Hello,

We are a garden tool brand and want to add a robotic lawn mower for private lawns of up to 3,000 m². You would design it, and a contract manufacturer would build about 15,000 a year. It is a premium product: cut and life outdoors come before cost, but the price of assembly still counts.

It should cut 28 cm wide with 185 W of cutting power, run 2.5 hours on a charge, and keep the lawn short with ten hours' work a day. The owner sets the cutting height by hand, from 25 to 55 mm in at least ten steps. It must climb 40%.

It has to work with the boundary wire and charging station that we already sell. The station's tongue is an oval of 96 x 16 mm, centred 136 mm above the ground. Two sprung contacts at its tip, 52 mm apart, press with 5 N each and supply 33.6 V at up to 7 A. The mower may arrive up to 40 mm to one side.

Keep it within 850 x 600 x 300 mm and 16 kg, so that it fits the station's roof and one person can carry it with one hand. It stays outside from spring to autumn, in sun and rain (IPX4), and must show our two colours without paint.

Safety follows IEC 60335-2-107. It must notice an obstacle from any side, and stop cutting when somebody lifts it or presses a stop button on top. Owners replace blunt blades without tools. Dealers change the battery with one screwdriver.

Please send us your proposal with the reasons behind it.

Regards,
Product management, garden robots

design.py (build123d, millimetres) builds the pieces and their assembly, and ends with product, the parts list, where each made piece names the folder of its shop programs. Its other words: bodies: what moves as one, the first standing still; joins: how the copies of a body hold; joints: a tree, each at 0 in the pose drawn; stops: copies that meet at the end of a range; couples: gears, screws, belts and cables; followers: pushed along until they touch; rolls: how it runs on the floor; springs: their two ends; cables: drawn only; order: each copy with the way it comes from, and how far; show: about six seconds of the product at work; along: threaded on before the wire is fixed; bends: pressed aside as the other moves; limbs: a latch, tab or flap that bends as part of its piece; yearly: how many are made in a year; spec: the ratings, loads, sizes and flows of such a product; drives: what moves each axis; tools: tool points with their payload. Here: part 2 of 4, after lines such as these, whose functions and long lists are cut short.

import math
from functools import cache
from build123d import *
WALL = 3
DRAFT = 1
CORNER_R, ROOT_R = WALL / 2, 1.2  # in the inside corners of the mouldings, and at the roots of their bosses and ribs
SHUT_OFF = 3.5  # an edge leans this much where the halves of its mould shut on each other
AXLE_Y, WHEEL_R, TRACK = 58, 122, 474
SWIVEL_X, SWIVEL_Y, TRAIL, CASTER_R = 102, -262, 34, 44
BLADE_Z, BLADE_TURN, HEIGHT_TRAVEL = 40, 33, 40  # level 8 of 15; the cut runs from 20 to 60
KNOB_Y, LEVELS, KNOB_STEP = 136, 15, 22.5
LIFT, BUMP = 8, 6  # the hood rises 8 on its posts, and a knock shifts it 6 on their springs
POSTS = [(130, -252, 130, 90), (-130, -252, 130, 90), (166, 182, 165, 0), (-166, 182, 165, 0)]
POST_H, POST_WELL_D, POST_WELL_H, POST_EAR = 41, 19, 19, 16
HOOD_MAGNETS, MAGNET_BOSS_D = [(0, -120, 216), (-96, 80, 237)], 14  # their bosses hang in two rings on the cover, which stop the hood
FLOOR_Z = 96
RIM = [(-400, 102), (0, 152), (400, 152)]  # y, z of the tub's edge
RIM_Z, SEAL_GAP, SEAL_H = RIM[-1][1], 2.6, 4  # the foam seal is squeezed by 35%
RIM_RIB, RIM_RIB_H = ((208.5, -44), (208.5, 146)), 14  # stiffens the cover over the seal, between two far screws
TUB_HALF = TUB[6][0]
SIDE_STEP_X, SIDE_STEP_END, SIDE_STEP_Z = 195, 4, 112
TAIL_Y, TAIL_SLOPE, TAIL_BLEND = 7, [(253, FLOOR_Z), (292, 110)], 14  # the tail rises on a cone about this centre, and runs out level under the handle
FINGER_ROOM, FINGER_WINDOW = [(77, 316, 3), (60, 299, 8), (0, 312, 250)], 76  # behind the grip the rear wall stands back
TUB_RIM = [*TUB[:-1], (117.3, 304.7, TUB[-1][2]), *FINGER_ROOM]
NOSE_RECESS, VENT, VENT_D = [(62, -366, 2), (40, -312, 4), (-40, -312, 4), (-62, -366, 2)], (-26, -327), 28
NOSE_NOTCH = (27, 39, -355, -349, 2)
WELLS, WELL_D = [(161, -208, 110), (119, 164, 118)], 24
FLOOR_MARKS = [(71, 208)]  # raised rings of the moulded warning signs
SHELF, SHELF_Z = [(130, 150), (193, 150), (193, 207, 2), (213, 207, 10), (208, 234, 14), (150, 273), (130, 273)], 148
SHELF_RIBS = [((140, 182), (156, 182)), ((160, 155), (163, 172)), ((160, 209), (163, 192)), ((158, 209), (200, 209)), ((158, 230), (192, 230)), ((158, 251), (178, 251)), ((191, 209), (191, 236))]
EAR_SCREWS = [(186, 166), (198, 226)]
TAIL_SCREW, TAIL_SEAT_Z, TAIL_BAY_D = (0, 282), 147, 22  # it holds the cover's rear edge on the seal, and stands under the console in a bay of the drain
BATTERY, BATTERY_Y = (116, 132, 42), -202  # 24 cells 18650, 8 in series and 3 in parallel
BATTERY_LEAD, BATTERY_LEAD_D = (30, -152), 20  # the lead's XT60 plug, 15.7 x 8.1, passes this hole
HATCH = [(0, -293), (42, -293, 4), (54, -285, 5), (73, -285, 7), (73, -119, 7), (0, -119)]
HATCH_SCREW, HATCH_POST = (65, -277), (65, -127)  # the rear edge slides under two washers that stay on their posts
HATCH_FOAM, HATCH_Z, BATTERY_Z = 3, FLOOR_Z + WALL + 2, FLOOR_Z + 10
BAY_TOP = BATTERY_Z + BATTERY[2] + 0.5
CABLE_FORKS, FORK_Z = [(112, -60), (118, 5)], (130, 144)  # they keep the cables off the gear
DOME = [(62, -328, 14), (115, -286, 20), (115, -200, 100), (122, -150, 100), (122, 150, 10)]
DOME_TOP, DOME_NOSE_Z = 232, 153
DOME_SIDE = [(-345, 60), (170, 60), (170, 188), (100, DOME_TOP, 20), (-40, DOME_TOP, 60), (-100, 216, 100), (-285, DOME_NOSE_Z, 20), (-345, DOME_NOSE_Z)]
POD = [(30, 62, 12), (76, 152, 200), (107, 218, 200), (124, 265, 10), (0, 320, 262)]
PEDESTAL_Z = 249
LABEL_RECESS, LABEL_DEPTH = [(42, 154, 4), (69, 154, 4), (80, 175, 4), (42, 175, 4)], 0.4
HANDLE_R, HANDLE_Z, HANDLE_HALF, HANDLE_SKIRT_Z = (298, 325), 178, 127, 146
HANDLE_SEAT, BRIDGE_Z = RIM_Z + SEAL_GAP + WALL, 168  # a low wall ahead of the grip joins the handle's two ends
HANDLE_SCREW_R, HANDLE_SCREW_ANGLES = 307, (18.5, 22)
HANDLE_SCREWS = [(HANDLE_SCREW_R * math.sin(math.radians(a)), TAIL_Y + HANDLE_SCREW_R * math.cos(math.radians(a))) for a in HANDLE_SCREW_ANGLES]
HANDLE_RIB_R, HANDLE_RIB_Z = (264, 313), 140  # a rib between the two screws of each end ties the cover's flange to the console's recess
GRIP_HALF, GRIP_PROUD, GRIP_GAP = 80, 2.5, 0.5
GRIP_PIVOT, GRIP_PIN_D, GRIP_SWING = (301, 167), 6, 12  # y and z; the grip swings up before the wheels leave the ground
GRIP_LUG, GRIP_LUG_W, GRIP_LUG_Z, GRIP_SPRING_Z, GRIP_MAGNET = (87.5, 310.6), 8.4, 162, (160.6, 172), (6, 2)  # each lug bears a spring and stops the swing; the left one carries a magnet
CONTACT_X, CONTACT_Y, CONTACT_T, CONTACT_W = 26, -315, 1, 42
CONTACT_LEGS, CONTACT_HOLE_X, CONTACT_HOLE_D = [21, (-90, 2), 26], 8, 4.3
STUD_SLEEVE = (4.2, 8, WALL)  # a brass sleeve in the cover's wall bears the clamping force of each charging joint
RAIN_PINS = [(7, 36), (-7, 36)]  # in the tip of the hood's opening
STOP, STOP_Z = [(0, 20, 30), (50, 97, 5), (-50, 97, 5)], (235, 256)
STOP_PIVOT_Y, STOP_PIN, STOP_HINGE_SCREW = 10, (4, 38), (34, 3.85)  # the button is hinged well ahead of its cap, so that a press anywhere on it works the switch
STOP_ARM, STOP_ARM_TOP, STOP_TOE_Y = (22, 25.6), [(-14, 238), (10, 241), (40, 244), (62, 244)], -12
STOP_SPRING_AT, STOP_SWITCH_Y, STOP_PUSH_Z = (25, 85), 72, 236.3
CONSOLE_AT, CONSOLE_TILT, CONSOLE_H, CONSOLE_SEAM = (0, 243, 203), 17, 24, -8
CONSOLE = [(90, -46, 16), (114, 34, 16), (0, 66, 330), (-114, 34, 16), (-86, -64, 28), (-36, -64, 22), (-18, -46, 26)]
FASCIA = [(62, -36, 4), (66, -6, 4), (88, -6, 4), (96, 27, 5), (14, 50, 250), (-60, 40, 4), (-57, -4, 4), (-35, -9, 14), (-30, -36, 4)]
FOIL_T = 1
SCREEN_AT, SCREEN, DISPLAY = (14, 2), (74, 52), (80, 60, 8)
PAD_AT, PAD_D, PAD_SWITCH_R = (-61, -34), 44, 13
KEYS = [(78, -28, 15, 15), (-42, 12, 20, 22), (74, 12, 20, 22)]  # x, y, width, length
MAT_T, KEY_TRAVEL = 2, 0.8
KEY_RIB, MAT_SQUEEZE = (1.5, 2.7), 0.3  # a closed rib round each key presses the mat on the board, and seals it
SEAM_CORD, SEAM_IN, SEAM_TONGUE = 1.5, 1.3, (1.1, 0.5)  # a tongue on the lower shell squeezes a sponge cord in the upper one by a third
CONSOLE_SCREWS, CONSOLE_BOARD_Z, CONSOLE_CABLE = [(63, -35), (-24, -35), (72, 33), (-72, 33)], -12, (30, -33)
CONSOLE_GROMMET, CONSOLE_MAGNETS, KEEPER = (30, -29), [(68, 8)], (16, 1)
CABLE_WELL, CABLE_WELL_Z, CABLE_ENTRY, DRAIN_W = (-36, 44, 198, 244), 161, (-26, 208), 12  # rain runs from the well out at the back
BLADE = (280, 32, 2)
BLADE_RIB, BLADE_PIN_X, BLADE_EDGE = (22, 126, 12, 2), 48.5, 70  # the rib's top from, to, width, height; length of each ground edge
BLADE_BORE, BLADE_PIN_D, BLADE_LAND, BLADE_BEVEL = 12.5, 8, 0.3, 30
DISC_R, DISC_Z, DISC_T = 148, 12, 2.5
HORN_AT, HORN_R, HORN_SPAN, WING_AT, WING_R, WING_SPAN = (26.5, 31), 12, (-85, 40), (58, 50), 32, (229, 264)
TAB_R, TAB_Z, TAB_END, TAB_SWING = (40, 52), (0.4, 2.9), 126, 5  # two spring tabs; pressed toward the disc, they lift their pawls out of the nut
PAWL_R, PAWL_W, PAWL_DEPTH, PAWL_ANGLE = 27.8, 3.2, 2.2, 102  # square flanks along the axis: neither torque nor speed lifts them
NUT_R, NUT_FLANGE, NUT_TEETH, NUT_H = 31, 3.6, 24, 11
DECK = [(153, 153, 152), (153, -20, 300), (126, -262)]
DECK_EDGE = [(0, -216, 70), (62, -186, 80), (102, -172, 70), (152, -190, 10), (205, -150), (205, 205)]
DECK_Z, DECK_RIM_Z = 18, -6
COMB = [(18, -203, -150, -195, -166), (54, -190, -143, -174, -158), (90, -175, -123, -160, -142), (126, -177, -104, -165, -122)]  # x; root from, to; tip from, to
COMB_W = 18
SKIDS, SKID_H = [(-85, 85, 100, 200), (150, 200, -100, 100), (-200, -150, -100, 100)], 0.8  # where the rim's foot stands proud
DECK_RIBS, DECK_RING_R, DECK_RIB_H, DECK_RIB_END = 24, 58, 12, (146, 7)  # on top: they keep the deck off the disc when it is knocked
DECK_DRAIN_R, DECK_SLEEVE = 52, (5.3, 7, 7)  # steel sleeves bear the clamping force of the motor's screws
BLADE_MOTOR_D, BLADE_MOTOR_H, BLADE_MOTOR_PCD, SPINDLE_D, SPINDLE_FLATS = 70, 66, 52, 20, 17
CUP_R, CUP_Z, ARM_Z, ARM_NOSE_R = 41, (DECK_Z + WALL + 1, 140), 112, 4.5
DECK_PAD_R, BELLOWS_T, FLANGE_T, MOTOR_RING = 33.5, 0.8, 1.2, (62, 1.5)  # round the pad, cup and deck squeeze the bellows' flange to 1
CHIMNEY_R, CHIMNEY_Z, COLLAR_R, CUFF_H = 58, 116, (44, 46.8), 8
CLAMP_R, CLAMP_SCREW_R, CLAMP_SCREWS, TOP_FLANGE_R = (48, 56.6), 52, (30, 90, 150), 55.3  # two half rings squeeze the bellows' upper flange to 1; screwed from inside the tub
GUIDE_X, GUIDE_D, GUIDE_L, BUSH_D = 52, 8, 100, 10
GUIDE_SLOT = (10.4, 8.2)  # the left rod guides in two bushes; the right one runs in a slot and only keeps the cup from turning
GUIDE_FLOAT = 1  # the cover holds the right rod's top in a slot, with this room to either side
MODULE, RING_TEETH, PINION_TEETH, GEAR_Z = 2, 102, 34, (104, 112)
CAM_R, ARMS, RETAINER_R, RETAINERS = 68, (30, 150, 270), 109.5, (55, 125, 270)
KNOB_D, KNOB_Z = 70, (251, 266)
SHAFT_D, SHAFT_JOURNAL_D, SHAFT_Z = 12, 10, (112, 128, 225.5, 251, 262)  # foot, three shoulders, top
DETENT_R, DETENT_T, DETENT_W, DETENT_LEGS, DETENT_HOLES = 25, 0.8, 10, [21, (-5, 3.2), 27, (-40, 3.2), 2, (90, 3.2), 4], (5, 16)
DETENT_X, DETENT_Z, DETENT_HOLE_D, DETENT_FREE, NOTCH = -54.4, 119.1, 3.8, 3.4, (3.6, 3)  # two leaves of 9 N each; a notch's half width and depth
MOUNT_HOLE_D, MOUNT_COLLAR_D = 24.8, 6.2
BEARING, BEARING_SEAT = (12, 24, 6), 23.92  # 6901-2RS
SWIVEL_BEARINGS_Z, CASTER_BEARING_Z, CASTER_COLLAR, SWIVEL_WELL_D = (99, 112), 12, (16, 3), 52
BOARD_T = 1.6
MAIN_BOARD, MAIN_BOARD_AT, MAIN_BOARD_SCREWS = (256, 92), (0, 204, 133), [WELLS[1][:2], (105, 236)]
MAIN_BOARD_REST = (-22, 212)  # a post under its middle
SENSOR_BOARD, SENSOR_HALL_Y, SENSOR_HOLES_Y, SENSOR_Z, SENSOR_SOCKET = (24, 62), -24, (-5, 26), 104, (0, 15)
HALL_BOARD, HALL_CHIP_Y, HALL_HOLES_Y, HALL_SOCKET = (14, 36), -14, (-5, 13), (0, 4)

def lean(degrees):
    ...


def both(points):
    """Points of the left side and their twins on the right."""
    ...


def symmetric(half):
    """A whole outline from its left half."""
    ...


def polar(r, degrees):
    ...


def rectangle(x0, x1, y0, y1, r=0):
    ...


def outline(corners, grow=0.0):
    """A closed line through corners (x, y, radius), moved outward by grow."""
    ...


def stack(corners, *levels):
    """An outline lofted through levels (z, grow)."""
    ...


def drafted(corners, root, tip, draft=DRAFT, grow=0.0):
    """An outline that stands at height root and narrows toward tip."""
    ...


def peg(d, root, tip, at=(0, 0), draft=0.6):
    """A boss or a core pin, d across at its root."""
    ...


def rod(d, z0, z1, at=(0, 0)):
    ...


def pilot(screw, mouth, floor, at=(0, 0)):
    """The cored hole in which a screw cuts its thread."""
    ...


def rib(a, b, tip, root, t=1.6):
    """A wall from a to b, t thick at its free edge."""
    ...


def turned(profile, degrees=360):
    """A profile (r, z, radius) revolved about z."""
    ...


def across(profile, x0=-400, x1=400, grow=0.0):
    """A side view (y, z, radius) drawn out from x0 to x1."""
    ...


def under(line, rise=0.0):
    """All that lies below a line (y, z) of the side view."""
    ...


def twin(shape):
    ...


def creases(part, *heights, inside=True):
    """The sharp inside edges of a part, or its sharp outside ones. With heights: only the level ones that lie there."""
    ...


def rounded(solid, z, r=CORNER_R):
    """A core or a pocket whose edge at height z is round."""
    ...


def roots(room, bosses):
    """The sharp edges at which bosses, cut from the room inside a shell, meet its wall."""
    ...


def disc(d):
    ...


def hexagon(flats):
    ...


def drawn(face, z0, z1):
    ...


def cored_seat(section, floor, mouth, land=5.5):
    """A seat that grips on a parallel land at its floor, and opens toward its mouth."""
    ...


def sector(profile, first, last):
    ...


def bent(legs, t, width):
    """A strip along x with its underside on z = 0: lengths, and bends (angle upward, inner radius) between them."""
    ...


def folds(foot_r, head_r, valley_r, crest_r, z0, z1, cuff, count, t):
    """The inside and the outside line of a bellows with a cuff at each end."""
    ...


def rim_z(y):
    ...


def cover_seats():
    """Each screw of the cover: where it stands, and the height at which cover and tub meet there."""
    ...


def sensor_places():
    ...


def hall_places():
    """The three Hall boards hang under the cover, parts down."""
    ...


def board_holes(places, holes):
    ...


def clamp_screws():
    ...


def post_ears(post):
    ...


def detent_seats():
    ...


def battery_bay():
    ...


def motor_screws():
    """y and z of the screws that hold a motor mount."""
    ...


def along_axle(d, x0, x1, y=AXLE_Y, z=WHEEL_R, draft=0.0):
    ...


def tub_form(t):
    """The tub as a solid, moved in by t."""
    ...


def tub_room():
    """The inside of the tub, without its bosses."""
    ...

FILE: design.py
def make_tub():
    floor, chimney_top = FLOOR_Z + WALL - 1, CHIMNEY_Z + WALL
    casters, guides = both([(SWIVEL_X, SWIVEL_Y)]), both([(GUIDE_X, 0)])
    (low, high), r = SWIVEL_BEARINGS_Z, BEARING_SEAT / 2
    detent = [(seat * Pos(x, 0)).position for seat in detent_seats() for x in DETENT_HOLES]
    # Bosses inside: x, y, top, screw, depth of the cored hole
    bosses = [(x, y, z, 4.2, min(z - floor + 0.5, 38)) for x, y, z in cover_seats()[:4]]
    bosses += [(x, y, z, 4.2, z - WELLS[0][2] - 2) for x, y, z in cover_seats()[4:6]]
    bosses += [(x, y, z, 4.2, z - SIDE_STEP_Z - 2) for x, y, z in cover_seats()[6:10]]
    bosses += [(x, y, z, 4.2, 38) for x, y, z in cover_seats()[10:12]] + [(*TAIL_SCREW, TAIL_SEAT_Z, 4.2, 39.5)]
    bosses += [(x, y, MAIN_BOARD_AT[2], 3.5, deep) for (x, y), deep in zip(both(MAIN_BOARD_SCREWS), (13, 13, 33, 33))]
    bosses += [(*MAIN_BOARD_REST, MAIN_BOARD_AT[2], 4.2, 33)]
    bosses += [(p.X, p.Y, SENSOR_Z, 2.2, 6) for p in board_holes(sensor_places(), SENSOR_HOLES_Y)]
    bosses += [(*polar(RETAINER_R, a), GEAR_Z[1] + 0.3, 4.8, 14.5) for a in RETAINERS]
    bosses += [(p.X, p.Y, DETENT_Z, 3.5, 21) for p in detent]
    standing = [peg(max(2 * d, 5), top, FLOOR_Z, (x, y), -0.6) for x, y, top, d, _ in bosses]
    standing += [peg(BEARING[1] + 5.4, high + BEARING[2], FLOOR_Z, at, -0.6) for at in casters]
    standing += [peg(8.4, HATCH_Z + 14, FLOOR_Z, at, -0.6) for at in both([HATCH_SCREW, HATCH_POST])]
    standing += [peg(13, chimney_top + 12, CHIMNEY_Z, at, -0.6) for at in guides]
    standing += [rib((x - 6.5, y), (x + 6.5, y), FORK_Z[1], floor, 1.8) for x, y in both(CABLE_FORKS)]
    standing += [rib(TAIL_SCREW, FINGER_ROOM[-1][:2], TAIL_SEAT_Z - 2, floor)]  # ties the tail screw's boss to the rear wall
    standing += [turned([(CAM_R - 1.2, FLOOR_Z), (CAM_R + 1.2, FLOOR_Z), (CAM_R + 1, GEAR_Z[0]), (CAM_R - 1, GEAR_Z[0])])]  # the cam ring runs on this rib
    standing += [Pos(0, KNOB_Y) * turned([(2.2, FLOOR_Z), (7.2, FLOOR_Z), (7, GEAR_Z[0] - 3.5), (2.26, GEAR_Z[0] - 3.5)])]  # the pinion's seat
    with BuildPart() as room:
        add(tub_room())
        add(standing, mode=Mode.SUBTRACT)
        fillet(roots(room.part, [boss for boss in standing if boss.center().Y < TAIL_SLOPE[0][0] or abs(boss.center().X) < 1]), ROOT_R)
        add(Pos(0, KNOB_Y) * turned([(2.26, GEAR_Z[0] - 3.5), (4.54, GEAR_Z[0] - 3.5), (4.44, GEAR_Z[0] + 4.5), (2.4, GEAR_Z[0] + 4.5)]), mode=Mode.SUBTRACT)  # and its pivot
    with BuildPart() as shelf:
        add(drafted(SHELF, SHELF_Z, SHELF_Z - WALL))
        add([rib(a, b, SHELF_Z - 14, SHELF_Z - 1) for a, b in SHELF_RIBS])
        x, y, seat, _ = POSTS[2]
        add([peg(POST_WELL_D + 5.6, SHELF_Z, seat, (x, y)), peg(POST_WELL_D + 5.6, SHELF_Z, seat - POST_WELL_H - 2.5, (x, y))])
        add(Pos(x, y) * turned([(6, SHELF_Z - 4), (8.4, SHELF_Z - 4), (8, SHELF_Z - 24), (6.4, SHELF_Z - 24)]))  # drain spout
        add([peg(8.6, SHELF_Z - 1, seat, at) for at in post_ears(POSTS[2])])
        add([peg(8.6, SHELF_Z - 1, RIM_Z + 1, at) + peg(8.6, SHELF_Z - 1, RIM_Z - 14, at) for at in EAR_SCREWS])
        fillet(creases(shelf.part, SHELF_Z), ROOT_R)
    shelf_holes = [peg(POST_WELL_D, seat - POST_WELL_H, seat + 1, (x, y), -0.5) + rod(3, SHELF_Z - 6, SHELF_Z, (x, y))]
    shelf_holes += [pilot(2.9, seat + 1, SHELF_Z - 1, at) for at in post_ears(POSTS[2])] + [pilot(4.2, RIM_Z + 2, RIM_Z - 15, at) for at in EAR_SCREWS]
    with BuildPart() as tub:
        add(tub_form(0))
        add(under(RIM).fuse(*(peg(12, z - 9, z, (x, y), 0) for x, y, z in cover_seats()[:12]), drafted(symmetric(DOME), FLOOR_Z, RIM_Z, grow=-8)), mode=Mode.INTERSECT)
        add(twin(drafted(SHELF, SHELF_Z, SHELF_Z - WALL)))
        fillet(creases(tub.part, SHELF_Z, SHELF_Z - WALL, TAIL_SLOPE[1][1] + WALL), ROOT_R)
        add(twin(shelf.part))
        add(room.part, mode=Mode.SUBTRACT)
        add(turned([(COLLAR_R[0] - 1, CHIMNEY_Z + 1), (COLLAR_R[1] + 0.1, CHIMNEY_Z + 1), (COLLAR_R[1], CHIMNEY_Z - CUFF_H), (COLLAR_R[0] - 1, CHIMNEY_Z - CUFF_H)]))  # spigot for the bellows
        add([peg(8.4, HATCH_Z + 1, FLOOR_Z, at) for at in both([HATCH_POST])])
        add([along_axle(11, TUB_HALF - 2, TUB_HALF + 0.5, y, z, 3).mirror(Plane.YZ) if side else along_axle(11, TUB_HALF - 2, TUB_HALF + 0.5, y, z, 3) for y, z in motor_screws() for side in (0, 1)])
        add([Pos(x, y) * turned([(24, FLOOR_Z + 1), (25.6, FLOOR_Z + 1), (25.3, FLOOR_Z - 0.5), (24.3, FLOOR_Z - 0.5)]) for x, y in both(FLOOR_MARKS)])
        holes = [peg(2 * COLLAR_R[0], CHIMNEY_Z - 9, chimney_top + 1, draft=-0.6), *(hole for left in shelf_holes for hole in twin(left))]
        holes += [pilot(d, top + 0.01, top - deep, (x, y)) for x, y, top, d, deep in bosses]
        holes += [pilot(4.2, FLOOR_Z - 1, HATCH_Z + 12, at) for at in both([HATCH_SCREW, HATCH_POST])] + [rod(3.2, CHIMNEY_Z - 1, chimney_top + 1, at) for at in clamp_screws()]
        holes += [Pos(*at) * cored_seat(disc(GUIDE_D - 0.08), chimney_top, chimney_top + 13) for at in guides]
        holes += [Pos(*at) * turned([(0, 90), (12.3, 90), (12.3, low - 1), (r, low - 0.2), (r, low + 6), (10.4, low + 6), (10.4, high), (r, high), (r, high + 5.5), (12.5, high + 6.1), (0, high + 6.1)]) for at in casters]
        holes += [drafted(rectangle(x - 3.5, x + 3.5, y - 3, y + 3), FORK_Z[0], RIM_Z, -DRAFT) for x, y in both(CABLE_FORKS)]
        holes += twin(drafted(rectangle(*NOSE_NOTCH), FLOOR_Z + 2, FLOOR_Z + 4, 10))
        holes += [rod(BATTERY_LEAD_D, BAY_TOP - 2, RIM_Z + 1, BATTERY_LEAD), rod(8, FLOOR_Z, FLOOR_Z + 8, VENT)]
        holes += [hole for y, z, d in [(AXLE_Y, WHEEL_R, MOUNT_HOLE_D), *((y, z, 4.6) for y, z in motor_screws())] for hole in twin(along_axle(d, TUB_HALF - 6, TUB_HALF + 2, y, z))]
        add(holes, mode=Mode.SUBTRACT)
    return tub.part


def rim_band(outer, inner, low, high):
    """A ring that follows the tub's edge: outer and inner from its outside, low and high from its top."""
    with BuildPart() as band:
        add(drawn(Face(outline(symmetric(TUB_RIM), outer)), 90, 170))
        if inner is not None:
            add(drawn(Face(outline(symmetric(TUB_RIM), inner)), 80, 180), mode=Mode.SUBTRACT)
        add(across([*((y, z + low) for y, z in RIM), *((y, z + high) for y, z in RIM[::-1])]), mode=Mode.INTERSECT)
    return band.part


def make_seal():
    with BuildPart() as seal:
        add(rim_band((SEAL_H - WALL) / 2, -(SEAL_H + WALL) / 2, (SEAL_GAP - SEAL_H) / 2, (SEAL_GAP + SEAL_H) / 2))
    return seal.part


def console_frame():
    return Pos(*CONSOLE_AT) * Rot(-CONSOLE_TILT, 0, 0)


def console_taper(z):
    """How far the console's lower shell lies inside its outline at a height, as a negative number."""
    return (z - CONSOLE_SEAM) * lean(22)


def on_pod(corners, drop, grow=0.0):
    """A plan outline laid on the sloping deck round the console, drop below the console's face."""
    cos = math.cos(math.radians(CONSOLE_TILT))
    return Pos(0, 0, -drop / cos) * console_frame() * outline([(x, (y - CONSOLE_AT[1]) / cos, r) for x, y, r in corners], grow)


def cover_form(t):
    """The cover's dome and console deck as a solid, moved in by t."""
    deck = lambda drop, grow: on_pod(symmetric(POD), drop, grow)
    with BuildPart() as pod:
        add(Solid.make_loft([Pos(0, 0, 130) * outline(symmetric(POD), 12 - t), deck(18 + 0.3 * t, 8 - t), deck(4 + t, -0.6 * t)], ruled=True))
        if t == WALL:
            fillet(pod.faces().filter_by(GeomType.PLANE).sort_by(Axis.Z)[-1].edges(), CORNER_R)
        add(under([(0, DOME_TOP - t), (400, DOME_TOP - t)]), mode=Mode.INTERSECT)
    with BuildPart() as form:
        add(drafted(symmetric(DOME), 112, 240, 2, -t))
        add(across(DOME_SIDE, grow=-t), mode=Mode.INTERSECT)
        fillet([edge for edge in creases(form.part, inside=False) if edge.bounding_box().min.Z > RIM[0][1] + 20], CORNER_R + WALL - t)
        add(pod.part)
        add(Pos(0, KNOB_Y) * turned([(0, 210), (43 - 1.1 * t, 210), (31 - 0.7 * t, PEDESTAL_Z - t, 4 - t), (0, PEDESTAL_Z - t)]))
        if not t:
            fillet([edge for edge in creases(form.part) if edge.bounding_box().min.Z > PEDESTAL_Z - 32 and abs(edge.center().X) < 43], ROOT_R)
        recess = stack(CONSOLE, *((z, console_taper(z) + 0.4 + 1.08 * t) for z in (-CONSOLE_H - t, 4)))
        recess = console_frame() * rounded(recess, -CONSOLE_H - t, CORNER_R + t)
        add(recess, mode=Mode.SUBTRACT)
        if t == WALL:
            fillet(roots(form.part, [recess]), ROOT_R)
        for plan in (rectangle(*CABLE_WELL, 10), rectangle(-DRAIN_W / 2, DRAIN_W / 2, CABLE_WELL[3] - 10, 345)):
            add(rounded(drafted(plan, CABLE_WELL_Z - t, 205, -2, t), CABLE_WELL_Z - t, CORNER_R + t), mode=Mode.SUBTRACT)
        add(rounded(peg(TAIL_BAY_D + 2 * t, CABLE_WELL_Z - t, 205, TAIL_SCREW, -2), CABLE_WELL_Z - t, CORNER_R + t), mode=Mode.SUBTRACT)
    return form.part


def hood_stops():
    """A ring round each of the hood's magnet bosses, with a slit that lets the rain out."""
    r, high = MAGNET_BOSS_D / 2 + BUMP, LIFT + 3
    ring = turned([(r - 14 * lean(0.6), -14), (r + 2.4, -14), (r + 2.1, high), (r + high * lean(0.6), high)]) - Rot(0, 0, -60) * drafted(rectangle(r - 2, r + 4, -1.2, 1.2), -15, high + 1, -DRAFT)
    return [Pos(*at) * ring for at in HOOD_MAGNETS]


def stop_pin_top():
    return STOP_Z[0] + STOP_PIN[0] / 2 + 0.1


def stop_seats():
    """What the cover has for the left side of the stop button: the bed and the two cheeks of its hinge, a rest for its toe and a seat for its spring."""
    (d, end), (inner, outer), top, root = STOP_PIN, STOP_ARM, stop_pin_top(), DOME_TOP - 1
    bed = drafted(rectangle(outer + 1, end - 1, STOP_PIVOT_Y - 3, STOP_PIVOT_Y + 3), root, STOP_Z[0] - d / 2 - 0.1)
    cheek = rib((outer + 0.3, STOP_PIVOT_Y + d / 2 + 1.15), (end, STOP_PIVOT_Y + d / 2 + 1.15), top, root, 2)
    return [bed, cheek, peg(8, root, top, STOP_HINGE_SCREW), rib((inner - 2, STOP_TOE_Y), (outer + 2, STOP_TOE_Y), STOP_Z[0], root, 2), spring_seat(9.4, root, DOME_TOP + 3, STOP_SPRING_AT)]


def spring_seat(d, root, tip, at):
    """A short tube that centres a coil spring."""
    return peg(d, root, tip, at) - peg(d - 2.6, root, tip, at, -0.6)


def make_cover():
    top = SEAL_GAP + WALL
    hinge_screws, studs = both([STOP_HINGE_SCREW]), both([(CONTACT_X, CONTACT_Y)])
    guide_stop = BLADE_Z + HEIGHT_TRAVEL / 2 + CUP_Z[1] + 1
    halls = board_holes(hall_places(), HALL_HOLES_Y)
    oblong = lambda d: rectangle(-GUIDE_X - d / 2 - GUIDE_FLOAT, -GUIDE_X + d / 2 + GUIDE_FLOAT, -d / 2, d / 2, d / 2 - 0.1)
    tail_boss = peg(10.6, TAIL_SEAT_Z, CABLE_WELL_Z - 1, TAIL_SCREW, -0.6)
    handle_rib = Pos(0, TAIL_Y) * Rot(0, 0, -sum(HANDLE_SCREW_ANGLES) / 2) * rib(*((0, r) for r in HANDLE_RIB_R), HANDLE_RIB_Z, DOME_TOP)
    hanging = [peg(13, guide_stop, DOME_TOP, (GUIDE_X, 0), -0.6), drafted(oblong(13), guide_stop, DOME_TOP, -0.6), tail_boss]
    hanging += [peg(8, stop_pin_top() - 14, DOME_TOP, at, -0.6) for at in hinge_screws] + [peg(27, PEDESTAL_Z - 10, PEDESTAL_Z, (0, KNOB_Y), -0.6)]
    with BuildPart() as room:
        add(cover_form(WALL))
        add(drafted(symmetric(TUB_RIM), RIM_Z - 60, 260, 0.6, -5.3), mode=Mode.INTERSECT)
        add(hanging, mode=Mode.SUBTRACT)
        fillet(roots(room.part, hanging), ROOT_R)
        add([peg(4.4, p.Z, DOME_TOP, (p.X, p.Y), -0.6) for p in halls], mode=Mode.SUBTRACT)
        add(peg(15.4, SHAFT_Z[2] + 0.4, PEDESTAL_Z, (0, KNOB_Y), -0.6), mode=Mode.SUBTRACT)
    with BuildPart() as cover:
        add(cover_form(0))
        add(under(RIM, SEAL_GAP), mode=Mode.SUBTRACT)
        add(rim_band(3, None, SEAL_GAP, top))
        add(twin(rib(*RIM_RIB, RIM_Z + top + RIM_RIB_H, RIM_Z - 8, 2) - under(RIM, top - 1)))
        fillet([edge for edge in creases(cover.part) if all(abs(p.Z - rim_z(p.Y) - top) < 0.01 for p in (edge @ 0, edge @ 1))], ROOT_R)
        add([rim_band(3, 0.8, -1, SEAL_GAP), rim_band(-3.8, -5.8, -1, SEAL_GAP)])  # the seal's groove
        ear = [(160, 205), (215, 203, 17), (210, 235, 14), (160, 268)]
        add([piece for lug in (ear, rectangle(179, 193, 156.5, 173, 6)) for piece in twin(drafted(lug, RIM_Z + SEAL_GAP, RIM_Z + top))])
        add([ring - cover_form(WALL / 2) for ring in hood_stops()])
        add(room.part, mode=Mode.SUBTRACT)
        add([tail_boss, *twin(handle_rib & (cover_form(WALL / 2) + under(RIM, top - 1)))])
        add([peg(10.6, z, z + 5.5, (x, y), 0) for x, y, z in cover_seats()])
        add([peg(4.4, p.Z, HANDLE_SEAT - 1, (p.X, p.Y), -0.6) for p in halls[-2:]])
        for x, y, seat, _ in POSTS[:2]:
            flange = rim_z(y) + SEAL_GAP + 1.5
            add([peg(POST_WELL_D + 5.6, flange, seat - POST_WELL_H - 2.5, (x, y)), peg(POST_WELL_D + 5.6, flange, seat, (x, y))])
            for at in post_ears((x, y, seat, POSTS[0][3])):
                add([*(peg(6.6, rim_z(at[1]) + SEAL_GAP + 1.5, tip, at) for tip in (seat, seat - 10.5)), rib(at, (x, (y + at[1]) / 2), seat, flange, 2)])
        add(Pos(0, KNOB_Y + KNOB_D / 2 + 3, 223.5) * drafted([(-2.5, 2), (2.5, 2), (0, -3)], -4, 3, 5))  # the knob's pointer
        add([seat for left in stop_seats() for seat in twin(left)])
        add([rib((x + s * (CONTACT_W / 2 + 1), y - 6), (x + s * (CONTACT_W / 2 + 1), y + 6), DOME_NOSE_Z + 2, DOME_NOSE_Z - 1) for x, y in studs for s in (1, -1)])  # they keep the contacts from turning
        x, (y, z) = GRIP_HALF + GRIP_GAP + WALL / 2, GRIP_PIVOT
        add(twin(rib((x, y - 2.7), (x, y + 2.7), z - GRIP_PIN_D / 2 - 0.1, HANDLE_SEAT - 1, 2.2)))  # they close the handle's slots under the grip's pins
        holes = [rod(4.6, z - 1, z + 7, (x, y)) for x, y, z in cover_seats()] + [peg(4.9, TAIL_SEAT_Z - 1, CABLE_WELL_Z + 1, TAIL_SCREW)]
        holes += [peg(POST_WELL_D, seat - POST_WELL_H, seat + 1, (x, y), -0.5) for x, y, seat, _ in POSTS[:2]]
        holes += [pilot(2.9, post[2] + 1, post[2] - 9, at) for post in POSTS[:2] for at in post_ears(post)]
        holes += [peg(GUIDE_D + 1.04, guide_stop - 1, DOME_TOP - WALL, (GUIDE_X, 0), 1.5), drafted(oblong(GUIDE_D + 1.04), guide_stop - 1, DOME_TOP - WALL, 1.5)]
        holes += [pilot(4.2, stop_pin_top() + 0.1, stop_pin_top() - 12.6, at) for at in hinge_screws] + [rod(12.2, DOME_TOP - 5, DOME_TOP + 1, (0, STOP_SWITCH_Y))]
        holes += [pilot(2.2, p.Z - 1, p.Z + (21 if p is halls[-1] else 6), (p.X, p.Y)) for p in halls]
        holes += [peg(SHAFT_JOURNAL_D + 0.6, SHAFT_Z[2], PEDESTAL_Z - 7, (0, KNOB_Y)) + rod(22, PEDESTAL_Z - 7.3, PEDESTAL_Z + 1, (0, KNOB_Y))]
        holes += [rod(4.6, RIM_Z, RIM_Z + 8, at) for at in both(HANDLE_SCREWS)] + [rod(STUD_SLEEVE[1] + 0.1, DOME_NOSE_Z - 5, DOME_NOSE_Z + 1, at) for at in studs]
        holes += [rod(4.2, DOME_TOP - 5, DOME_TOP + 1, at) for at in RAIN_PINS] + [rod(10.2, CABLE_WELL_Z - 5, CABLE_WELL_Z + 1, CABLE_ENTRY)]
        holes += [Solid.make_loft([on_pod(LABEL_RECESS, 4 + LABEL_DEPTH), on_pod(LABEL_RECESS, 3, 0.5)], ruled=True)]
        holes += [console_frame() * peg(KEEPER[0] + 0.3, -CONSOLE_H - KEEPER[1], 1 - CONSOLE_H, at, -22) for at in both(CONSOLE_MAGNETS)]
        add(holes, mode=Mode.SUBTRACT)
    return cover.part


def handle_form(t):
    (r0, r1), foot = HANDLE_R, HANDLE_SKIRT_Z - 10
    section = [(r0 - 0.6 + t, foot), (r1 + 0.6 - t, foot), (r1 - 0.2 - t, HANDLE_Z - t, 11 - t), (r0 + 0.4 + t, HANDLE_Z - t, 8 - t)]
    return (Pos(0, TAIL_Y) * sector(section, 60, 120)) & drafted(rectangle(t - HANDLE_HALF, HANDLE_HALF - t, 200, 400), foot - 1, 200, 2, 1)


def handle_seat():
    """All below the handle: it stands on the cover, and its skirt hangs behind it."""
    r = HANDLE_R[1] - 3.2
    return Pos(0, TAIL_Y) * sector([(230, 100), (360, 100), (360, HANDLE_SKIRT_Z), (r + (HANDLE_SEAT - HANDLE_SKIRT_Z) * lean(SHUT_OFF), HANDLE_SKIRT_Z), (r, HANDLE_SEAT), (230, HANDLE_SEAT)], 55, 125)


def grip_gap(t):
    """The room for the grip between the handle's ends, grown by t; the bridge stays ahead of it."""
    half, back = GRIP_HALF + GRIP_GAP + t, HANDLE_R[0] + 2.6
    between = drafted(rectangle(-half, half, 200, 400), HANDLE_SKIRT_Z - 12, 200, -0.6, -0.3)
    return between if t else between - Pos(0, TAIL_Y) * sector([(250, 100), (back + 0.7, 100), (back, BRIDGE_Z), (250, BRIDGE_Z)], 55, 125)


def drain_notch():
    """It lets the console's drain through the bridge."""
    return drafted(rectangle(-DRAIN_W / 2, DRAIN_W / 2, TAIL_Y + HANDLE_R[0] - 5, TAIL_Y + HANDLE_R[0] + 6), HANDLE_SEAT - 1, HANDLE_SEAT + 5, SHUT_OFF)


def grip_slots():
    """The slot in each end of the handle: it holds the grip's pin, and behind that its roof stops the lug."""
    (y, z), r, x = GRIP_PIVOT, GRIP_PIN_D / 2 + 0.15, GRIP_HALF - 1
    roof = lambda at: z + (at - y) * lean(GRIP_SWING) + (GRIP_LUG_Z - z) / math.cos(math.radians(GRIP_SWING))
    half = lambda level: r + (z - level) * lean(SHUT_OFF)
    foot, knee, back = HANDLE_SEAT - 1, y + half(roof(y + r)), GRIP_LUG[1] + GRIP_LUG_W / 2 + 2
    pin = [(y + half(z + r), z + r, r - 0.2), (y - half(z + r), z + r, r - 0.2), (y - half(foot), foot)]
    lug = [(back + (roof(back) - foot) * lean(SHUT_OFF), foot), (back, roof(back)), (knee, roof(knee))]
    return twin(across([*pin, *lug], x, x + WALL + 2.4))


def make_handle():
    with BuildPart() as room:
        add(handle_form(WALL))
        add(grip_gap(WALL), mode=Mode.SUBTRACT)
        add([peg(8.4, HANDLE_SEAT - 1, HANDLE_Z + 3, at, -0.6) for at in both(HANDLE_SCREWS)], mode=Mode.SUBTRACT)
        for at in both([GRIP_LUG]):  # the seat of a spring
            add(peg(6.8, GRIP_SPRING_Z[1], HANDLE_Z, at, -0.6).fuse(peg(4.5, GRIP_SPRING_Z[1] + 1, GRIP_SPRING_Z[1] - 2, at)), mode=Mode.SUBTRACT)
    with BuildPart() as handle:
        add(handle_form(0))
        add([room.part, handle_seat(), grip_gap(0), drain_notch(), *grip_slots()], mode=Mode.SUBTRACT)
        add([pilot(4.2, HANDLE_SEAT - 1, HANDLE_Z - 3, at) for at in both(HANDLE_SCREWS)] + [peg(2.5, GRIP_SPRING_Z[1] - 3, HANDLE_Z - 3, at) for at in both([GRIP_LUG])], mode=Mode.SUBTRACT)
    return handle.part


def grip_form(t):
    """The grip as a solid, moved in by t. Its hollow is open at the front and below, where the fingers come in."""
    front, back, top, foot = HANDLE_R[0] + 4.2 - 3 * t, HANDLE_R[1] + GRIP_PROUD - t, HANDLE_Z + GRIP_PROUD - t, HANDLE_SKIRT_Z - 10
    section = [(front - (top - foot) * lean(SHUT_OFF), foot), (back + 0.6, foot), (back - 0.2, top, 11 - t), (front, top, 0 if t else 2)]
    return (Pos(0, TAIL_Y) * sector(section, 60, 120)) & drafted(rectangle(t - GRIP_HALF, GRIP_HALF - t, 200, 400), foot - 1, 200, 0.6, 0.2)


def grip_seat():
    """All below the grip: its end walls step up to the axis of its pins."""
    (y, z), step = GRIP_PIVOT, GRIP_LUG[1] - GRIP_LUG_W / 2 - 0.6
    return handle_seat().fuse(across([(y - 40, 120), (step, 120), (step, HANDLE_SEAT), (step - 1.2, z), (y - 40, z)], -120, 120))


def make_grip():
    (y, z), (lug_x, lug_y), w = GRIP_PIVOT, GRIP_LUG, GRIP_LUG_W / 2
    with BuildPart() as grip:
        add(grip_form(0))
        add([grip_form(WALL), grip_seat()], mode=Mode.SUBTRACT)
        add(twin(along_axle(GRIP_PIN_D, GRIP_HALF - 1, GRIP_HALF + GRIP_GAP + WALL, y, z)))
        add(twin(drafted([(GRIP_HALF - 2, lug_y - w), (lug_x + w, lug_y - w, w - 0.1), (lug_x + w, lug_y + w, w - 0.1), (GRIP_HALF - 2, lug_y + w)], HANDLE_SEAT, GRIP_LUG_Z, 0.6)))
        with Locations(*((*at, GRIP_LUG_Z) for at in both([GRIP_LUG]))):
            Hole(GRIP_SPRING[1] / 2 + 0.1, GRIP_LUG_Z - GRIP_SPRING_Z[0])
        with Locations((*GRIP_LUG, GRIP_SPRING_Z[0])):
            Hole(GRIP_MAGNET[0] / 2 - 0.03, GRIP_MAGNET[1])  # the magnet is pressed down to the floor, and the spring stands on it
    return grip.part

def make_battery_cover():
    with BuildPart() as hatch:
        add(drafted(symmetric(HATCH[1:-1]), FLOOR_Z + WALL, FLOOR_Z, grow=-0.8))
        add(drafted(battery_bay(), FLOOR_Z + 1, BATTERY_Z, grow=-2.4) - drafted(battery_bay(), FLOOR_Z, BATTERY_Z + 1, -DRAFT, -4.6))  # the battery lies on this frame and two ribs
        add(twin(rib((18, BATTERY_Y - BATTERY[1] / 2 + 3.6), (18, BATTERY_Y + BATTERY[1] / 2 - 3.6), BATTERY_Z, FLOOR_Z + 1, 1.8)))
        add([peg(8.4, FLOOR_Z + 1, HATCH_Z, at) for at in both([HATCH_SCREW])])
        add([rod(4.6, FLOOR_Z - 1, HATCH_Z + 1, at) for at in both([HATCH_SCREW])], mode=Mode.SUBTRACT)
        x, y = HATCH_POST
        add(twin(drafted([(x - 4.5, y - 4.5, 4.4), (x + 4.5, y - 4.5, 4.4), (x + 4.5, y + 12), (x - 4.5, y + 12)], HATCH_Z, FLOOR_Z - 1, -DRAFT)), mode=Mode.SUBTRACT)
        add([drafted(rectangle(x - 3, x + 3, -283, -277, 1), FLOOR_Z - 0.1, FLOOR_Z + 1.2, 5) for x in (-33, 33)], mode=Mode.SUBTRACT)  # notches for a fingernail
        add(Pos(0, -245) * turned([(24, FLOOR_Z + 1), (25.6, FLOOR_Z + 1), (25.3, FLOOR_Z - 0.5), (24.3, FLOOR_Z - 0.5)]))
    return hatch.part


def make_battery_gasket():
    with BuildPart() as gasket:
        with BuildSketch():
            add(Face(outline(battery_bay(), 5.2)))
            add(Face(outline(battery_bay(), -2.4)), mode=Mode.SUBTRACT)  # it hugs the cover's frame
        extrude(amount=HATCH_FOAM)
    return gasket.part


def make_contact():
    with BuildPart() as contact:
        add(bent(CONTACT_LEGS, CONTACT_T, CONTACT_W))
        with Locations((CONTACT_HOLE_X, 0)):
            Cylinder(CONTACT_HOLE_D / 2, 4 * CONTACT_T, mode=Mode.SUBTRACT)
    return contact.part


def make_stop_button():
    (z0, z1), (d, end) = STOP_Z, STOP_PIN
    inside, t = z1 - 2, 2.5
    with BuildPart() as button:
        add(stack(STOP, (z0, 0), (z1 - 4, -0.5), (z1 - 1.2, -1.7), (z1, -4.4)))
        add(twin(drafted(rectangle(*STOP_ARM, STOP_ARM_TOP[0][0], STOP_ARM_TOP[-1][0]), z0, z1, 0.6) & under(STOP_ARM_TOP)))
        add(twin(along_axle(d, STOP_ARM[0] + 0.5, end, STOP_PIVOT_Y, z0)))
        add(rounded(stack(STOP, (z0 - t, -t), (z1 - t, -t - 0.6)), z1 - t, 1.8), mode=Mode.SUBTRACT)
        add([peg(6, STOP_PUSH_Z, inside, (0, STOP_SWITCH_Y), -0.6), *(spring_seat(9.4, inside, inside - 6, at) for at in both([STOP_SPRING_AT]))])
        add(peg(2.8, STOP_PUSH_Z - 1, inside - 1, (0, STOP_SWITCH_Y)), mode=Mode.SUBTRACT)
    return button.part


# ---------------------------------------------------------------- Console

def key_shapes(*levels):
    """The three keys and the round pad, through levels (z, grow)."""
    caps = [stack(rectangle(x - w / 2, x + w / 2, y - l / 2, y + l / 2, 5), *levels) for x, y, w, l in KEYS]
    return [*caps, Pos(*PAD_AT) * turned([(0, levels[0][0]), *((PAD_D / 2 + grow, z) for z, grow in levels), (0, levels[-1][0])])]


def key_switches():
    return [(x, y) for x, y, _, _ in KEYS] + [(PAD_AT[0] + dx, PAD_AT[1] + dy) for dx, dy in (polar(PAD_SWITCH_R, a) for a in range(0, 360, 90))]


def screen(grow):
    (x, y), (w, l) = SCREEN_AT, SCREEN
    return rectangle(x - w / 2 - grow, x + w / 2 + grow, y - l / 2 - grow, y + l / 2 + grow, 2)


def seam_band(outer, inner, z0, z1):
    """A ring along the console's seam, between two distances from its outline."""
    return drawn(Face(outline(CONSOLE, -outer), [outline(CONSOLE, -inner)]), z0, z1)


def make_console_seal():
    with BuildPart() as seal:
        add(seam_band(SEAM_IN, SEAM_IN + SEAM_CORD, CONSOLE_SEAM, CONSOLE_SEAM + SEAM_CORD))
    return seal.part


def make_console_top():
    (inner, outer), tip, rim = KEY_RIB, CONSOLE_BOARD_Z + MAT_T - MAT_SQUEEZE, 2 * SEAM_IN + SEAM_CORD
    with BuildPart() as shell:
        add(stack(CONSOLE, (CONSOLE_SEAM, 0), (-3, -0.2), (-0.9, -1.1), (0, -3.2)))
        add(stack(CONSOLE, (CONSOLE_SEAM - 1, -rim), (-WALL, -rim - 0.1)), mode=Mode.SUBTRACT)
        add(make_console_seal(), mode=Mode.SUBTRACT)
        add([peg(6, CONSOLE_BOARD_Z, -2, at, -0.6) for at in CONSOLE_SCREWS] + key_shapes((tip, outer), (-2, outer + 0.1)))
        add(key_shapes((tip - 1, inner), (-WALL, inner - 0.1)), mode=Mode.SUBTRACT)
        add(drawn(Face(outline(screen(1))), CONSOLE_BOARD_Z + DISPLAY[2], -2))  # this rim holds the display on the board
        add(drawn(Face(outline(FASCIA, 0.15)), -FOIL_T, 1), mode=Mode.SUBTRACT)
        add([drawn(Face(outline(screen(-1))), -5, 1), *key_shapes((-5, 0.3), (1, 0.2))], mode=Mode.SUBTRACT)
        add([pilot(2.9, CONSOLE_BOARD_Z - 1, -2.8, at) for at in CONSOLE_SCREWS], mode=Mode.SUBTRACT)
    return shell.part


def console_base_form(t):
    return rounded(stack(CONSOLE, *((z, console_taper(z) - 1.08 * t) for z in (t - CONSOLE_H, CONSOLE_SEAM + bool(t)))), t - CONSOLE_H, 3.5 - 0.65 * t)


def make_console_base():
    board = CONSOLE_BOARD_Z - BOARD_T
    with BuildPart() as room:
        add(console_base_form(2.3))
        add([peg(10, board, -CONSOLE_H, at, -1) for at in CONSOLE_SCREWS], mode=Mode.SUBTRACT)
        add([rod(15, -CONSOLE_H, WALL - CONSOLE_H, CONSOLE_GROMMET), *(peg(14, -CONSOLE_H, 4.8 - CONSOLE_H, at) for at in both(CONSOLE_MAGNETS))], mode=Mode.SUBTRACT)
        add([rib((x - 6, y), (x + 6, y), board, -CONSOLE_H, 1.3) for x, y in key_switches()], mode=Mode.SUBTRACT)  # they back the board under each key
    w, h = SEAM_TONGUE
    with BuildPart() as shell:
        add(console_base_form(0))
        add(room.part, mode=Mode.SUBTRACT)
        add(seam_band(SEAM_IN + (SEAM_CORD - w) / 2, SEAM_IN + (SEAM_CORD + w) / 2, CONSOLE_SEAM - 1, CONSOLE_SEAM + h))
        add([peg(6.2, board - 2, -CONSOLE_H - 1, at, -1) + rod(3.2, board - 3, board + 1, at) for at in CONSOLE_SCREWS], mode=Mode.SUBTRACT)
        add(rod(12, -CONSOLE_H - 1, 4 - CONSOLE_H, CONSOLE_GROMMET), mode=Mode.SUBTRACT)
        add([rod(10.1, -1 - CONSOLE_H, 3 - CONSOLE_H, at) for at in both(CONSOLE_MAGNETS)], mode=Mode.SUBTRACT)
    return shell.part


def make_fascia():
    with BuildPart() as fascia:
        with BuildSketch():
            add(Face(outline(FASCIA)))
            add(Face(outline(screen(1.6))), mode=Mode.SUBTRACT)
            for x, y, w, l in KEYS[1:]:
                with Locations((x, y)):
                    RectangleRounded(w + 0.4, l + 0.4, 5.2, mode=Mode.SUBTRACT)
        extrude(amount=FOIL_T)
    return fascia.part


def make_window():
    with BuildPart() as window:
        extrude(Face(outline(screen(1.5))), FOIL_T, dir=(0, 0, 1))
    return window.part


def make_key_mat():
    z, top, rim = CONSOLE_BOARD_Z, CONSOLE_BOARD_Z + MAT_T, KEY_RIB[1] + 0.3
    with BuildPart() as mat:
        with BuildSketch(Plane.XY.offset(z)):
            add(Face(outline([(-52, -16), (-32, -16, 3), (-32, 34, 1), (56, 34, 1), (56, 14, 2), (72, 14), (72, -22), (84, -22), (84, 20), (66, 20), (66, 39, 3), (-52, 39, 3)])))
            for x, y, w, l in KEYS:
                with Locations((x, y)):
                    RectangleRounded(w + 2 * rim, l + 2 * rim, 5 + rim)
            with Locations(PAD_AT):
                Circle(PAD_D / 2 + rim)
        extrude(amount=MAT_T)
        add(key_shapes((top - 0.2, 1.3), (top + 2.2, 0), (1.5, -0.2)))  # each key hangs on a thin, sloping web
        fillet(mat.edges().group_by(Axis.Z)[-1], 1.2)
        add(key_shapes((z - 1, 1.2), (top - 0.6, 0.85), (top + 2.1, -0.65), (top + 2.3, -2), (-1, -2.2)), mode=Mode.SUBTRACT)
        add([peg(3.6, z + 5.25, 0, at, -1) for at in key_switches()])
        add(Pos(*PAD_AT) * turned([(0, 0.7), (8, 0.7), (10, 1.6), (0, 1.6)]), mode=Mode.SUBTRACT)
    return mat.part


def make_console_board():
    with BuildPart() as board:
        with BuildSketch():
            add(Face(outline(CONSOLE, -5.2)))
            with Locations(*CONSOLE_SCREWS):
                Circle(1.6, mode=Mode.SUBTRACT)
        extrude(amount=BOARD_T)
    return board.part


def main_board_holes():
    return [(x, y - MAIN_BOARD_AT[1]) for x, y in both(MAIN_BOARD_SCREWS)]


def make_main_board():
    with BuildPart() as board:
        with BuildSketch():
            RectangleRounded(*MAIN_BOARD, 3)
            with Locations(*main_board_holes()):
                Circle(1.85, mode=Mode.SUBTRACT)
        extrude(amount=BOARD_T)
    return board.part


def small_board(size, holes):
    with BuildPart() as board:
        with BuildSketch():
            RectangleRounded(*size, 3)
            with Locations(*[(0, y) for y in holes]):
                Circle(1.25, mode=Mode.SUBTRACT)
        extrude(amount=BOARD_T)
    return board.part


def make_sensor_board():
    return small_board(SENSOR_BOARD, SENSOR_HOLES_Y)


def make_hall_board():
    return small_board(HALL_BOARD, HALL_HOLES_Y)


# ---------------------------------------------------------------- Cutting unit

def blade_ribs(z):
    """The two embossed ribs, standing on the face at z."""
    x0, x1, w, h = BLADE_RIB
    return twin(stack(rectangle(x0, x1, -w / 2, w / 2, 3), (z - 0.5, h + 0.5), (z + h, 0)))


def blade_face():
    tip, side = BLADE[0] / 2, BLADE[1] / 2
    return Face(outline([(s * x, s * y, r) for s in (1, -1) for x, y, r in ((tip - 1, -side, 1), (tip + 0.6, 0, 120), (tip - 1, side, 1))]))


def blade_edges(short=0.0):
    """Where the four cutting edges run, with the metal on their left."""
    length, w, _ = BLADE
    near, far = length / 2 - BLADE_EDGE + short, length / 2 + 2
    return [[(near, -w / 2), (far, -w / 2)], [(far, w / 2), (near, w / 2)], [(-near, w / 2), (-far, w / 2)], [(-far, -w / 2), (-near, -w / 2)]]


def make_blade():
    t = BLADE[2]
    with BuildPart() as blade:
        extrude(blade_face(), t, dir=(0, 0, 1))
        add(blade_ribs(t))
        add(blade_ribs(0), mode=Mode.SUBTRACT)
        Cylinder(BLADE_BORE / 2, 6 * t, mode=Mode.SUBTRACT)
        with Locations((BLADE_PIN_X, 0), (-BLADE_PIN_X, 0)):
            Cylinder(BLADE_PIN_D / 2, 6 * t, mode=Mode.SUBTRACT)
        for (x0, y), (x1, _) in blade_edges():
            s, top = math.copysign(1, y), t + BLADE_LAND
            add(across([(y, BLADE_LAND), (y - s * t / lean(BLADE_BEVEL), top), (y + s, top), (y + s, BLADE_LAND)], min(x0, x1), max(x0, x1)), mode=Mode.SUBTRACT)
    return blade.part


def curved_rib(at, r, span, tip, t=2):
    """A rib that hangs from the disc, on an arc about a point."""
    rims = []
    for z, grow in ((tip, 0), (DISC_Z + 1, (DISC_Z + 1 - tip) * lean(0.6))):
        more = math.degrees(grow / r)
        sides = [[(*polar(r + s * (t / 2 + grow), a), z) for a in (span[0] - more, sum(span) / 2, span[1] + more)] for s in (-1, 1)]
        rims.append(Wire([*(Edge.make_three_point_arc(*side) for side in sides), *(Edge.make_line(sides[0][k], sides[1][k]) for k in (0, 2))]))
    return Pos(*at) * Solid.make_loft(rims, ruled=True)


def latch_tab(z0, z1, gap=0.0):
    """A spring tab with its finger, from the horn that it grows out of. With a gap: its window in the disc."""
    (r0, r1), draft = TAB_R, SHUT_OFF * bool(gap)
    flare, root = (z1 - z0) * lean(draft), math.degrees(math.atan2(HORN_AT[1], HORN_AT[0]))
    band = lambda first, last: sector([(r0 - gap, z0), (r1 + gap, z0), (r1 + gap + flare, z1), (r0 - gap - flare, z1)], first, last)
    with BuildPart() as tab:
        add(band(root, TAB_END))
        if gap:
            add(Rot(0, 0, root) * drafted(rectangle(r1 - 2, r1 + gap + 0.1, -1.8, 1), z0, z1, -draft))
        add(band(root - 25, root + 1) & peg(2 * (HORN_R - 2.8 * gap), z0, z1, HORN_AT, -min(draft, 0.6)))
        add(peg(r1 - r0 + 3 * gap - 0.2, z0, z1, polar((r0 + r1) / 2, TAB_END), -draft))
        add(Rot(0, 0, PAWL_ANGLE) * drafted(rectangle(PAWL_R - PAWL_W / 2, r0 + 2, -PAWL_W, PAWL_W), z0, z1, -draft, gap))
    return tab.part


def latch_windows(z0):
    return [latch_tab(z0, DISC_Z + 5, 0.4).rotate(Axis.Z, a) for a in (0, 180)]


def make_carrier():
    seat, w = BLADE[2], BLADE[1]
    with BuildPart() as side:
        add(twin(rib((24, w / 2 + 1.4), (55, w / 2 + 1.4), 0.3, DISC_Z + 1, 2)))  # walls along the blade
        add(rib((-58, w / 2 - 3.6), (58, w / 2 - 3.6), seat, DISC_Z + 1, 2))  # rail above the blade
        add([*twin(curved_rib(HORN_AT, HORN_R, HORN_SPAN, -WALL, 2.2)), *twin(curved_rib(WING_AT, WING_R, WING_SPAN, 0.3, 1.6))])
        add([rib(polar(NUT_R + 2, a), polar(TAB_R[0] - 2, a + 4), 6, DISC_Z + 1, 1.2) for a in (113, 122, 131)])
        add(latch_tab(*TAB_Z))
        add(Rot(0, 0, PAWL_ANGLE) * drafted(rectangle(PAWL_R - PAWL_W / 2, PAWL_R + PAWL_W / 2, -PAWL_W / 2, PAWL_W / 2), TAB_Z[0], -PAWL_DEPTH, 0.6))
    with BuildPart() as carrier:
        with BuildSketch(Plane.XY.offset(DISC_Z)):
            Circle(DISC_R)
        extrude(amount=DISC_T)
        add([peg(26.4, seat, DISC_Z + 1, draft=-0.6), side.part, side.part.rotate(Axis.Z, 180)])
        fillet([edge for edge in creases(carrier.part, DISC_Z) if abs(edge.center().Y) < w / 2 - 2], 1)
        add([peg(7.7, 0.5, DISC_Z + 1, at, -0.6) for at in both([(BLADE_PIN_X, 0)])])
        add(latch_windows(TAB_Z[1]), mode=Mode.SUBTRACT)
        add([peg(3.2, 0, DISC_Z, at) for at in both([(BLADE_PIN_X, 0)])] + [rod(12.5, 0, 6)], mode=Mode.SUBTRACT)
        with BuildSketch(mode=Mode.PRIVATE) as flats:
            Circle(SPINDLE_D / 2 - 0.02)
            Rectangle(SPINDLE_FLATS - 0.04, SPINDLE_D, mode=Mode.INTERSECT)
        add(cored_seat(flats.face(), seat + WALL, DISC_Z + WALL), mode=Mode.SUBTRACT)
    return carrier.part


def nut_lobes():
    return [corner for a in range(0, 360, 60) for corner in ((*polar(30, a), 4.5), (*polar(19.5, a + 30), 10))]


def make_hand_nut():
    with BuildPart() as room:
        add(drafted(nut_lobes(), 1, 2.5 - NUT_H, grow=-2.2))
        add(peg(25.4, 1, -NUT_H, draft=-0.6), mode=Mode.SUBTRACT)
        fillet(room.edges().group_by(Axis.Z)[0], 1.1)
    with BuildPart() as nut:
        with BuildSketch():
            Circle(NUT_R)
        extrude(amount=-NUT_FLANGE, taper=DRAFT)
        add(drafted(nut_lobes(), -1, -NUT_H))
        fillet(creases(nut.part, -NUT_FLANGE), 1)
        with BuildSketch():
            with PolarLocations(PAWL_R, NUT_TEETH):
                Rectangle(PAWL_W + 0.4, PAWL_W + 0.4)  # notches for the pawls
        extrude(amount=-PAWL_DEPTH - 0.2, mode=Mode.SUBTRACT)
        add(room.part, mode=Mode.SUBTRACT)
        add(turned([(0, 0.8 - NUT_H), (17, 0.8 - NUT_H), (18.5, -0.2 - NUT_H), (0, -0.2 - NUT_H)]), mode=Mode.SUBTRACT)
        add(cored_seat(hexagon(17.96), -WALL, -NUT_H), mode=Mode.SUBTRACT)  # ISO 4017 M12, 18 across flats
        Cylinder(6.1, 2 * NUT_H, mode=Mode.SUBTRACT)
    return nut.part


def deck_form(t):
    """The room under the deck, grown by t."""
    return stack(symmetric(DECK), (DECK_RIM_Z - 2, 31.3 + 1.5 * t), (DECK_Z - 4 + 0.5 * t, 6 + 0.95 * t), (DECK_Z + t, 0.4 * t))


def comb(t):
    """The eight ribs ahead of the blade, moved in by t."""
    ribs = []
    for x, y0, y1, tip0, tip1 in both(COMB):
        slant, w = abs(x) / 18, COMB_W / 2
        near, far = (y1 - slant, y1 + slant) if x > 0 else (y1 + slant, y1 - slant)
        root, tip = [(x - w, y0, 8), (x + w, y0, 8), (x + w, far, 3), (x - w, near, 3)], rectangle(x - 2.4, x + 2.4, tip0, tip1, 1.5)
        tip_z = DECK_RIM_Z + 2 + 1.6 * t
        levels = [(tip_z, tip, -0.62 * t), (DECK_Z, root, -t), (DECK_Z + (WALL + 1 if t else 1), root, 0.2 - t)]
        ribs.append(Solid.make_loft([Pos(0, 0, z) * outline(corners, grow) for z, corners, grow in levels], ruled=True))
    return ribs


def deck_underside(rise=0.0):
    return under([(-300, DECK_RIM_Z + 34), (-105, DECK_RIM_Z), (300, DECK_RIM_Z)], rise)


def motor_holes():
    return [polar(BLADE_MOTOR_PCD / 2, a) for a in range(45, 360, 90)]


def make_deck():
    top = DECK_Z + WALL
    with BuildPart() as deck:
        add(deck_form(WALL))
        add(stack(symmetric(DECK), (DECK_RIM_Z - 1, 36), (DECK_RIM_Z + 2.5, 35.8)))  # lip round the rim
        add([deck_form(0), deck_underside()], mode=Mode.SUBTRACT)
        add(drafted(symmetric(DECK_EDGE), -10, 30, 0.6), mode=Mode.INTERSECT)
        foot = drafted(symmetric(DECK), DECK_RIM_Z + 0.5, DECK_RIM_Z - SKID_H, 10, 35) - drafted(symmetric(DECK), DECK_RIM_Z + 1, DECK_RIM_Z - 2, -10, 30)
        add([foot & drafted(rectangle(*span), DECK_RIM_Z + 1, DECK_RIM_Z - 2, 30) for span in SKIDS])
        add(comb(0))
        add(comb(2.2), mode=Mode.SUBTRACT)
        add(rod(2 * DECK_PAD_R, top - 1, CUP_Z[0]))
        add(turned([(DECK_RING_R - 1.3, top - 1), (DECK_RING_R + 1.3, top - 1), (DECK_RING_R + 1.1, top + DECK_RIB_H), (DECK_RING_R - 1.1, top + DECK_RIB_H)]))
        end, low = DECK_RIB_END
        with PolarLocations(0, DECK_RIBS, 180 / DECK_RIBS):
            add(rib((0, DECK_RING_R), (0, end), top + DECK_RIB_H, top - 1) & under([(0, top + DECK_RIB_H + 1), (end - 42, top + DECK_RIB_H + 1), (end + 1, top + low)]))
        fillet([edge for edge in creases(deck.part, top) if math.hypot(edge.center().X, edge.center().Y) > DECK_RING_R - 2 or edge.length > 300], 1)
        add([rod(30.2, DECK_Z - 1, top + 2), *(rod(DECK_SLEEVE[1] + 0.1, DECK_Z - 1, top + 2, at) for at in motor_holes())], mode=Mode.SUBTRACT)
        add([rod(4, DECK_Z - 1, top + 1, (0, y)) for y in (DECK_DRAIN_R, -DECK_DRAIN_R)], mode=Mode.SUBTRACT)  # rain runs out of the ring
    return deck.part


def cup_arms(t):
    """The three channels whose round noses ride on the cam."""
    r, top = ARM_NOSE_R - t, CUP_Z[1] + t
    section = Face(Wire([Edge.make_three_point_arc((-r, ARM_Z + ARM_NOSE_R), (0, ARM_Z + t), (r, ARM_Z + ARM_NOSE_R)),
                         *Wire.make_polygon([(r, ARM_Z + ARM_NOSE_R), (r + 0.25, top), (-r - 0.25, top), (-r, ARM_Z + ARM_NOSE_R)], close=False).edges()]))
    arm = Solid.extrude(Plane.YZ.offset(CUP_R - 2) * section, (40, 0, 0)) & drafted(rectangle(CUP_R + (1.4 if t else -5), CAM_R + 6 - t, -9, 9), top + 1, ARM_Z - 1, 0.6)
    return [arm.rotate(Axis.Z, a) for a in ARMS]


def make_motor_cup():
    z0, z1 = CUP_Z
    with BuildPart() as cup:
        add(peg(2 * CUP_R, z0, z1, draft=-0.6))
        add(cup_arms(0))
        add([peg(14.6, ARM_Z, z1, at, -0.6) for at in both([(GUIDE_X, 0)])])
        add([web for y in (-4.5, 4.5) for web in twin(rib((CUP_R - 1, y), (GUIDE_X - 4, y), ARM_Z, z1))])
        add([peg(2 * (CUP_R - WALL), z0 + WALL, z1 + 1, draft=-0.6), *cup_arms(2.2)], mode=Mode.SUBTRACT)
        with Locations((GUIDE_X, 0, z1)):
            Cylinder(BUSH_D / 2, 2 * (z1 - ARM_Z + 1), mode=Mode.SUBTRACT)  # reamed H7 for the guide bushes
        with BuildSketch(mode=Mode.PRIVATE) as slot:
            SlotOverall(*GUIDE_SLOT)
        add(Pos(-GUIDE_X, 0) * cored_seat(slot.face(), ARM_Z, z1 + 1), mode=Mode.SUBTRACT)
        r, floor = sum(MOTOR_RING) / 2, z0 + WALL
        add(turned([(r - 1, floor - 1.15), (r + 1, floor - 1.15), (r + 1, floor + 1), (r - 1, floor + 1)]), mode=Mode.SUBTRACT)  # groove for the O-ring under the motor
        add([rod(30.1, z0 - 1, z0 + 4), *(rod(DECK_SLEEVE[1] + 0.1, z0 - 1, z0 + 4, at) for at in motor_holes())], mode=Mode.SUBTRACT)
    return cup.part


def bellows_lines():
    """From the flange that lies on the deck to the one that lies under the tub."""
    top = CHIMNEY_Z - BLADE_Z - DECK_Z - WALL
    inside, outside = folds(COLLAR_R[1] - 0.2, COLLAR_R[1] - 0.2, 45.5, 53, 3 - CUFF_H, top, CUFF_H, 4, BELLOWS_T)
    bore = DECK_PAD_R + 0.5
    return ([(bore, FLANGE_T), (inside[0][0], FLANGE_T), *inside[1:], (TOP_FLANGE_R, top)],
            [(bore, 0), (outside[0][0], 0), *outside[1:-1], (outside[-1][0], top - FLANGE_T), (TOP_FLANGE_R, top - FLANGE_T)])


def make_bellows():
    inside, outside = bellows_lines()
    top = inside[-1][1]
    with BuildPart() as bellows:
        with BuildSketch(Plane.XZ):
            Polygon(*outside, *inside[::-1], align=None)
        revolve(axis=Axis.Z)
        add([rod(2.8, top - FLANGE_T - 1, top + 1, at) for at in clamp_screws()], mode=Mode.SUBTRACT)  # they grip the screws
    return bellows.part


def make_bellows_clamp():
    """A channel, open downward; its top lies at the tub's roof. The rim outside the flange limits the squeeze."""
    (r0, r1), face, foot = CLAMP_R, 0.2 - FLANGE_T, -CUFF_H - 0.2
    screws = clamp_screws()[:len(CLAMP_SCREWS)]
    with BuildPart() as clamp:
        add(turned([(r0, face), (TOP_FLANGE_R + 0.2, face), (TOP_FLANGE_R + 0.25, 0), (r1, 0), (r1 - 0.1, foot), (r1 - 1.5, foot), (r1 - 1.6, face - 2, 0.8), (r0 + 1.6, face - 2, 0.8), (r0 + 1.5, foot), (r0 + 0.1, foot)], 180))
        add([peg(6.4, face - 1, foot, at) for at in screws])
        add([pilot(2.9, 0, foot + 1.1, at) for at in screws], mode=Mode.SUBTRACT)
        add(drafted(rectangle(-r1 - 1, r1 + 1, -1, 0.1), 1, foot - 1, -0.6), mode=Mode.SUBTRACT)
    return clamp.part
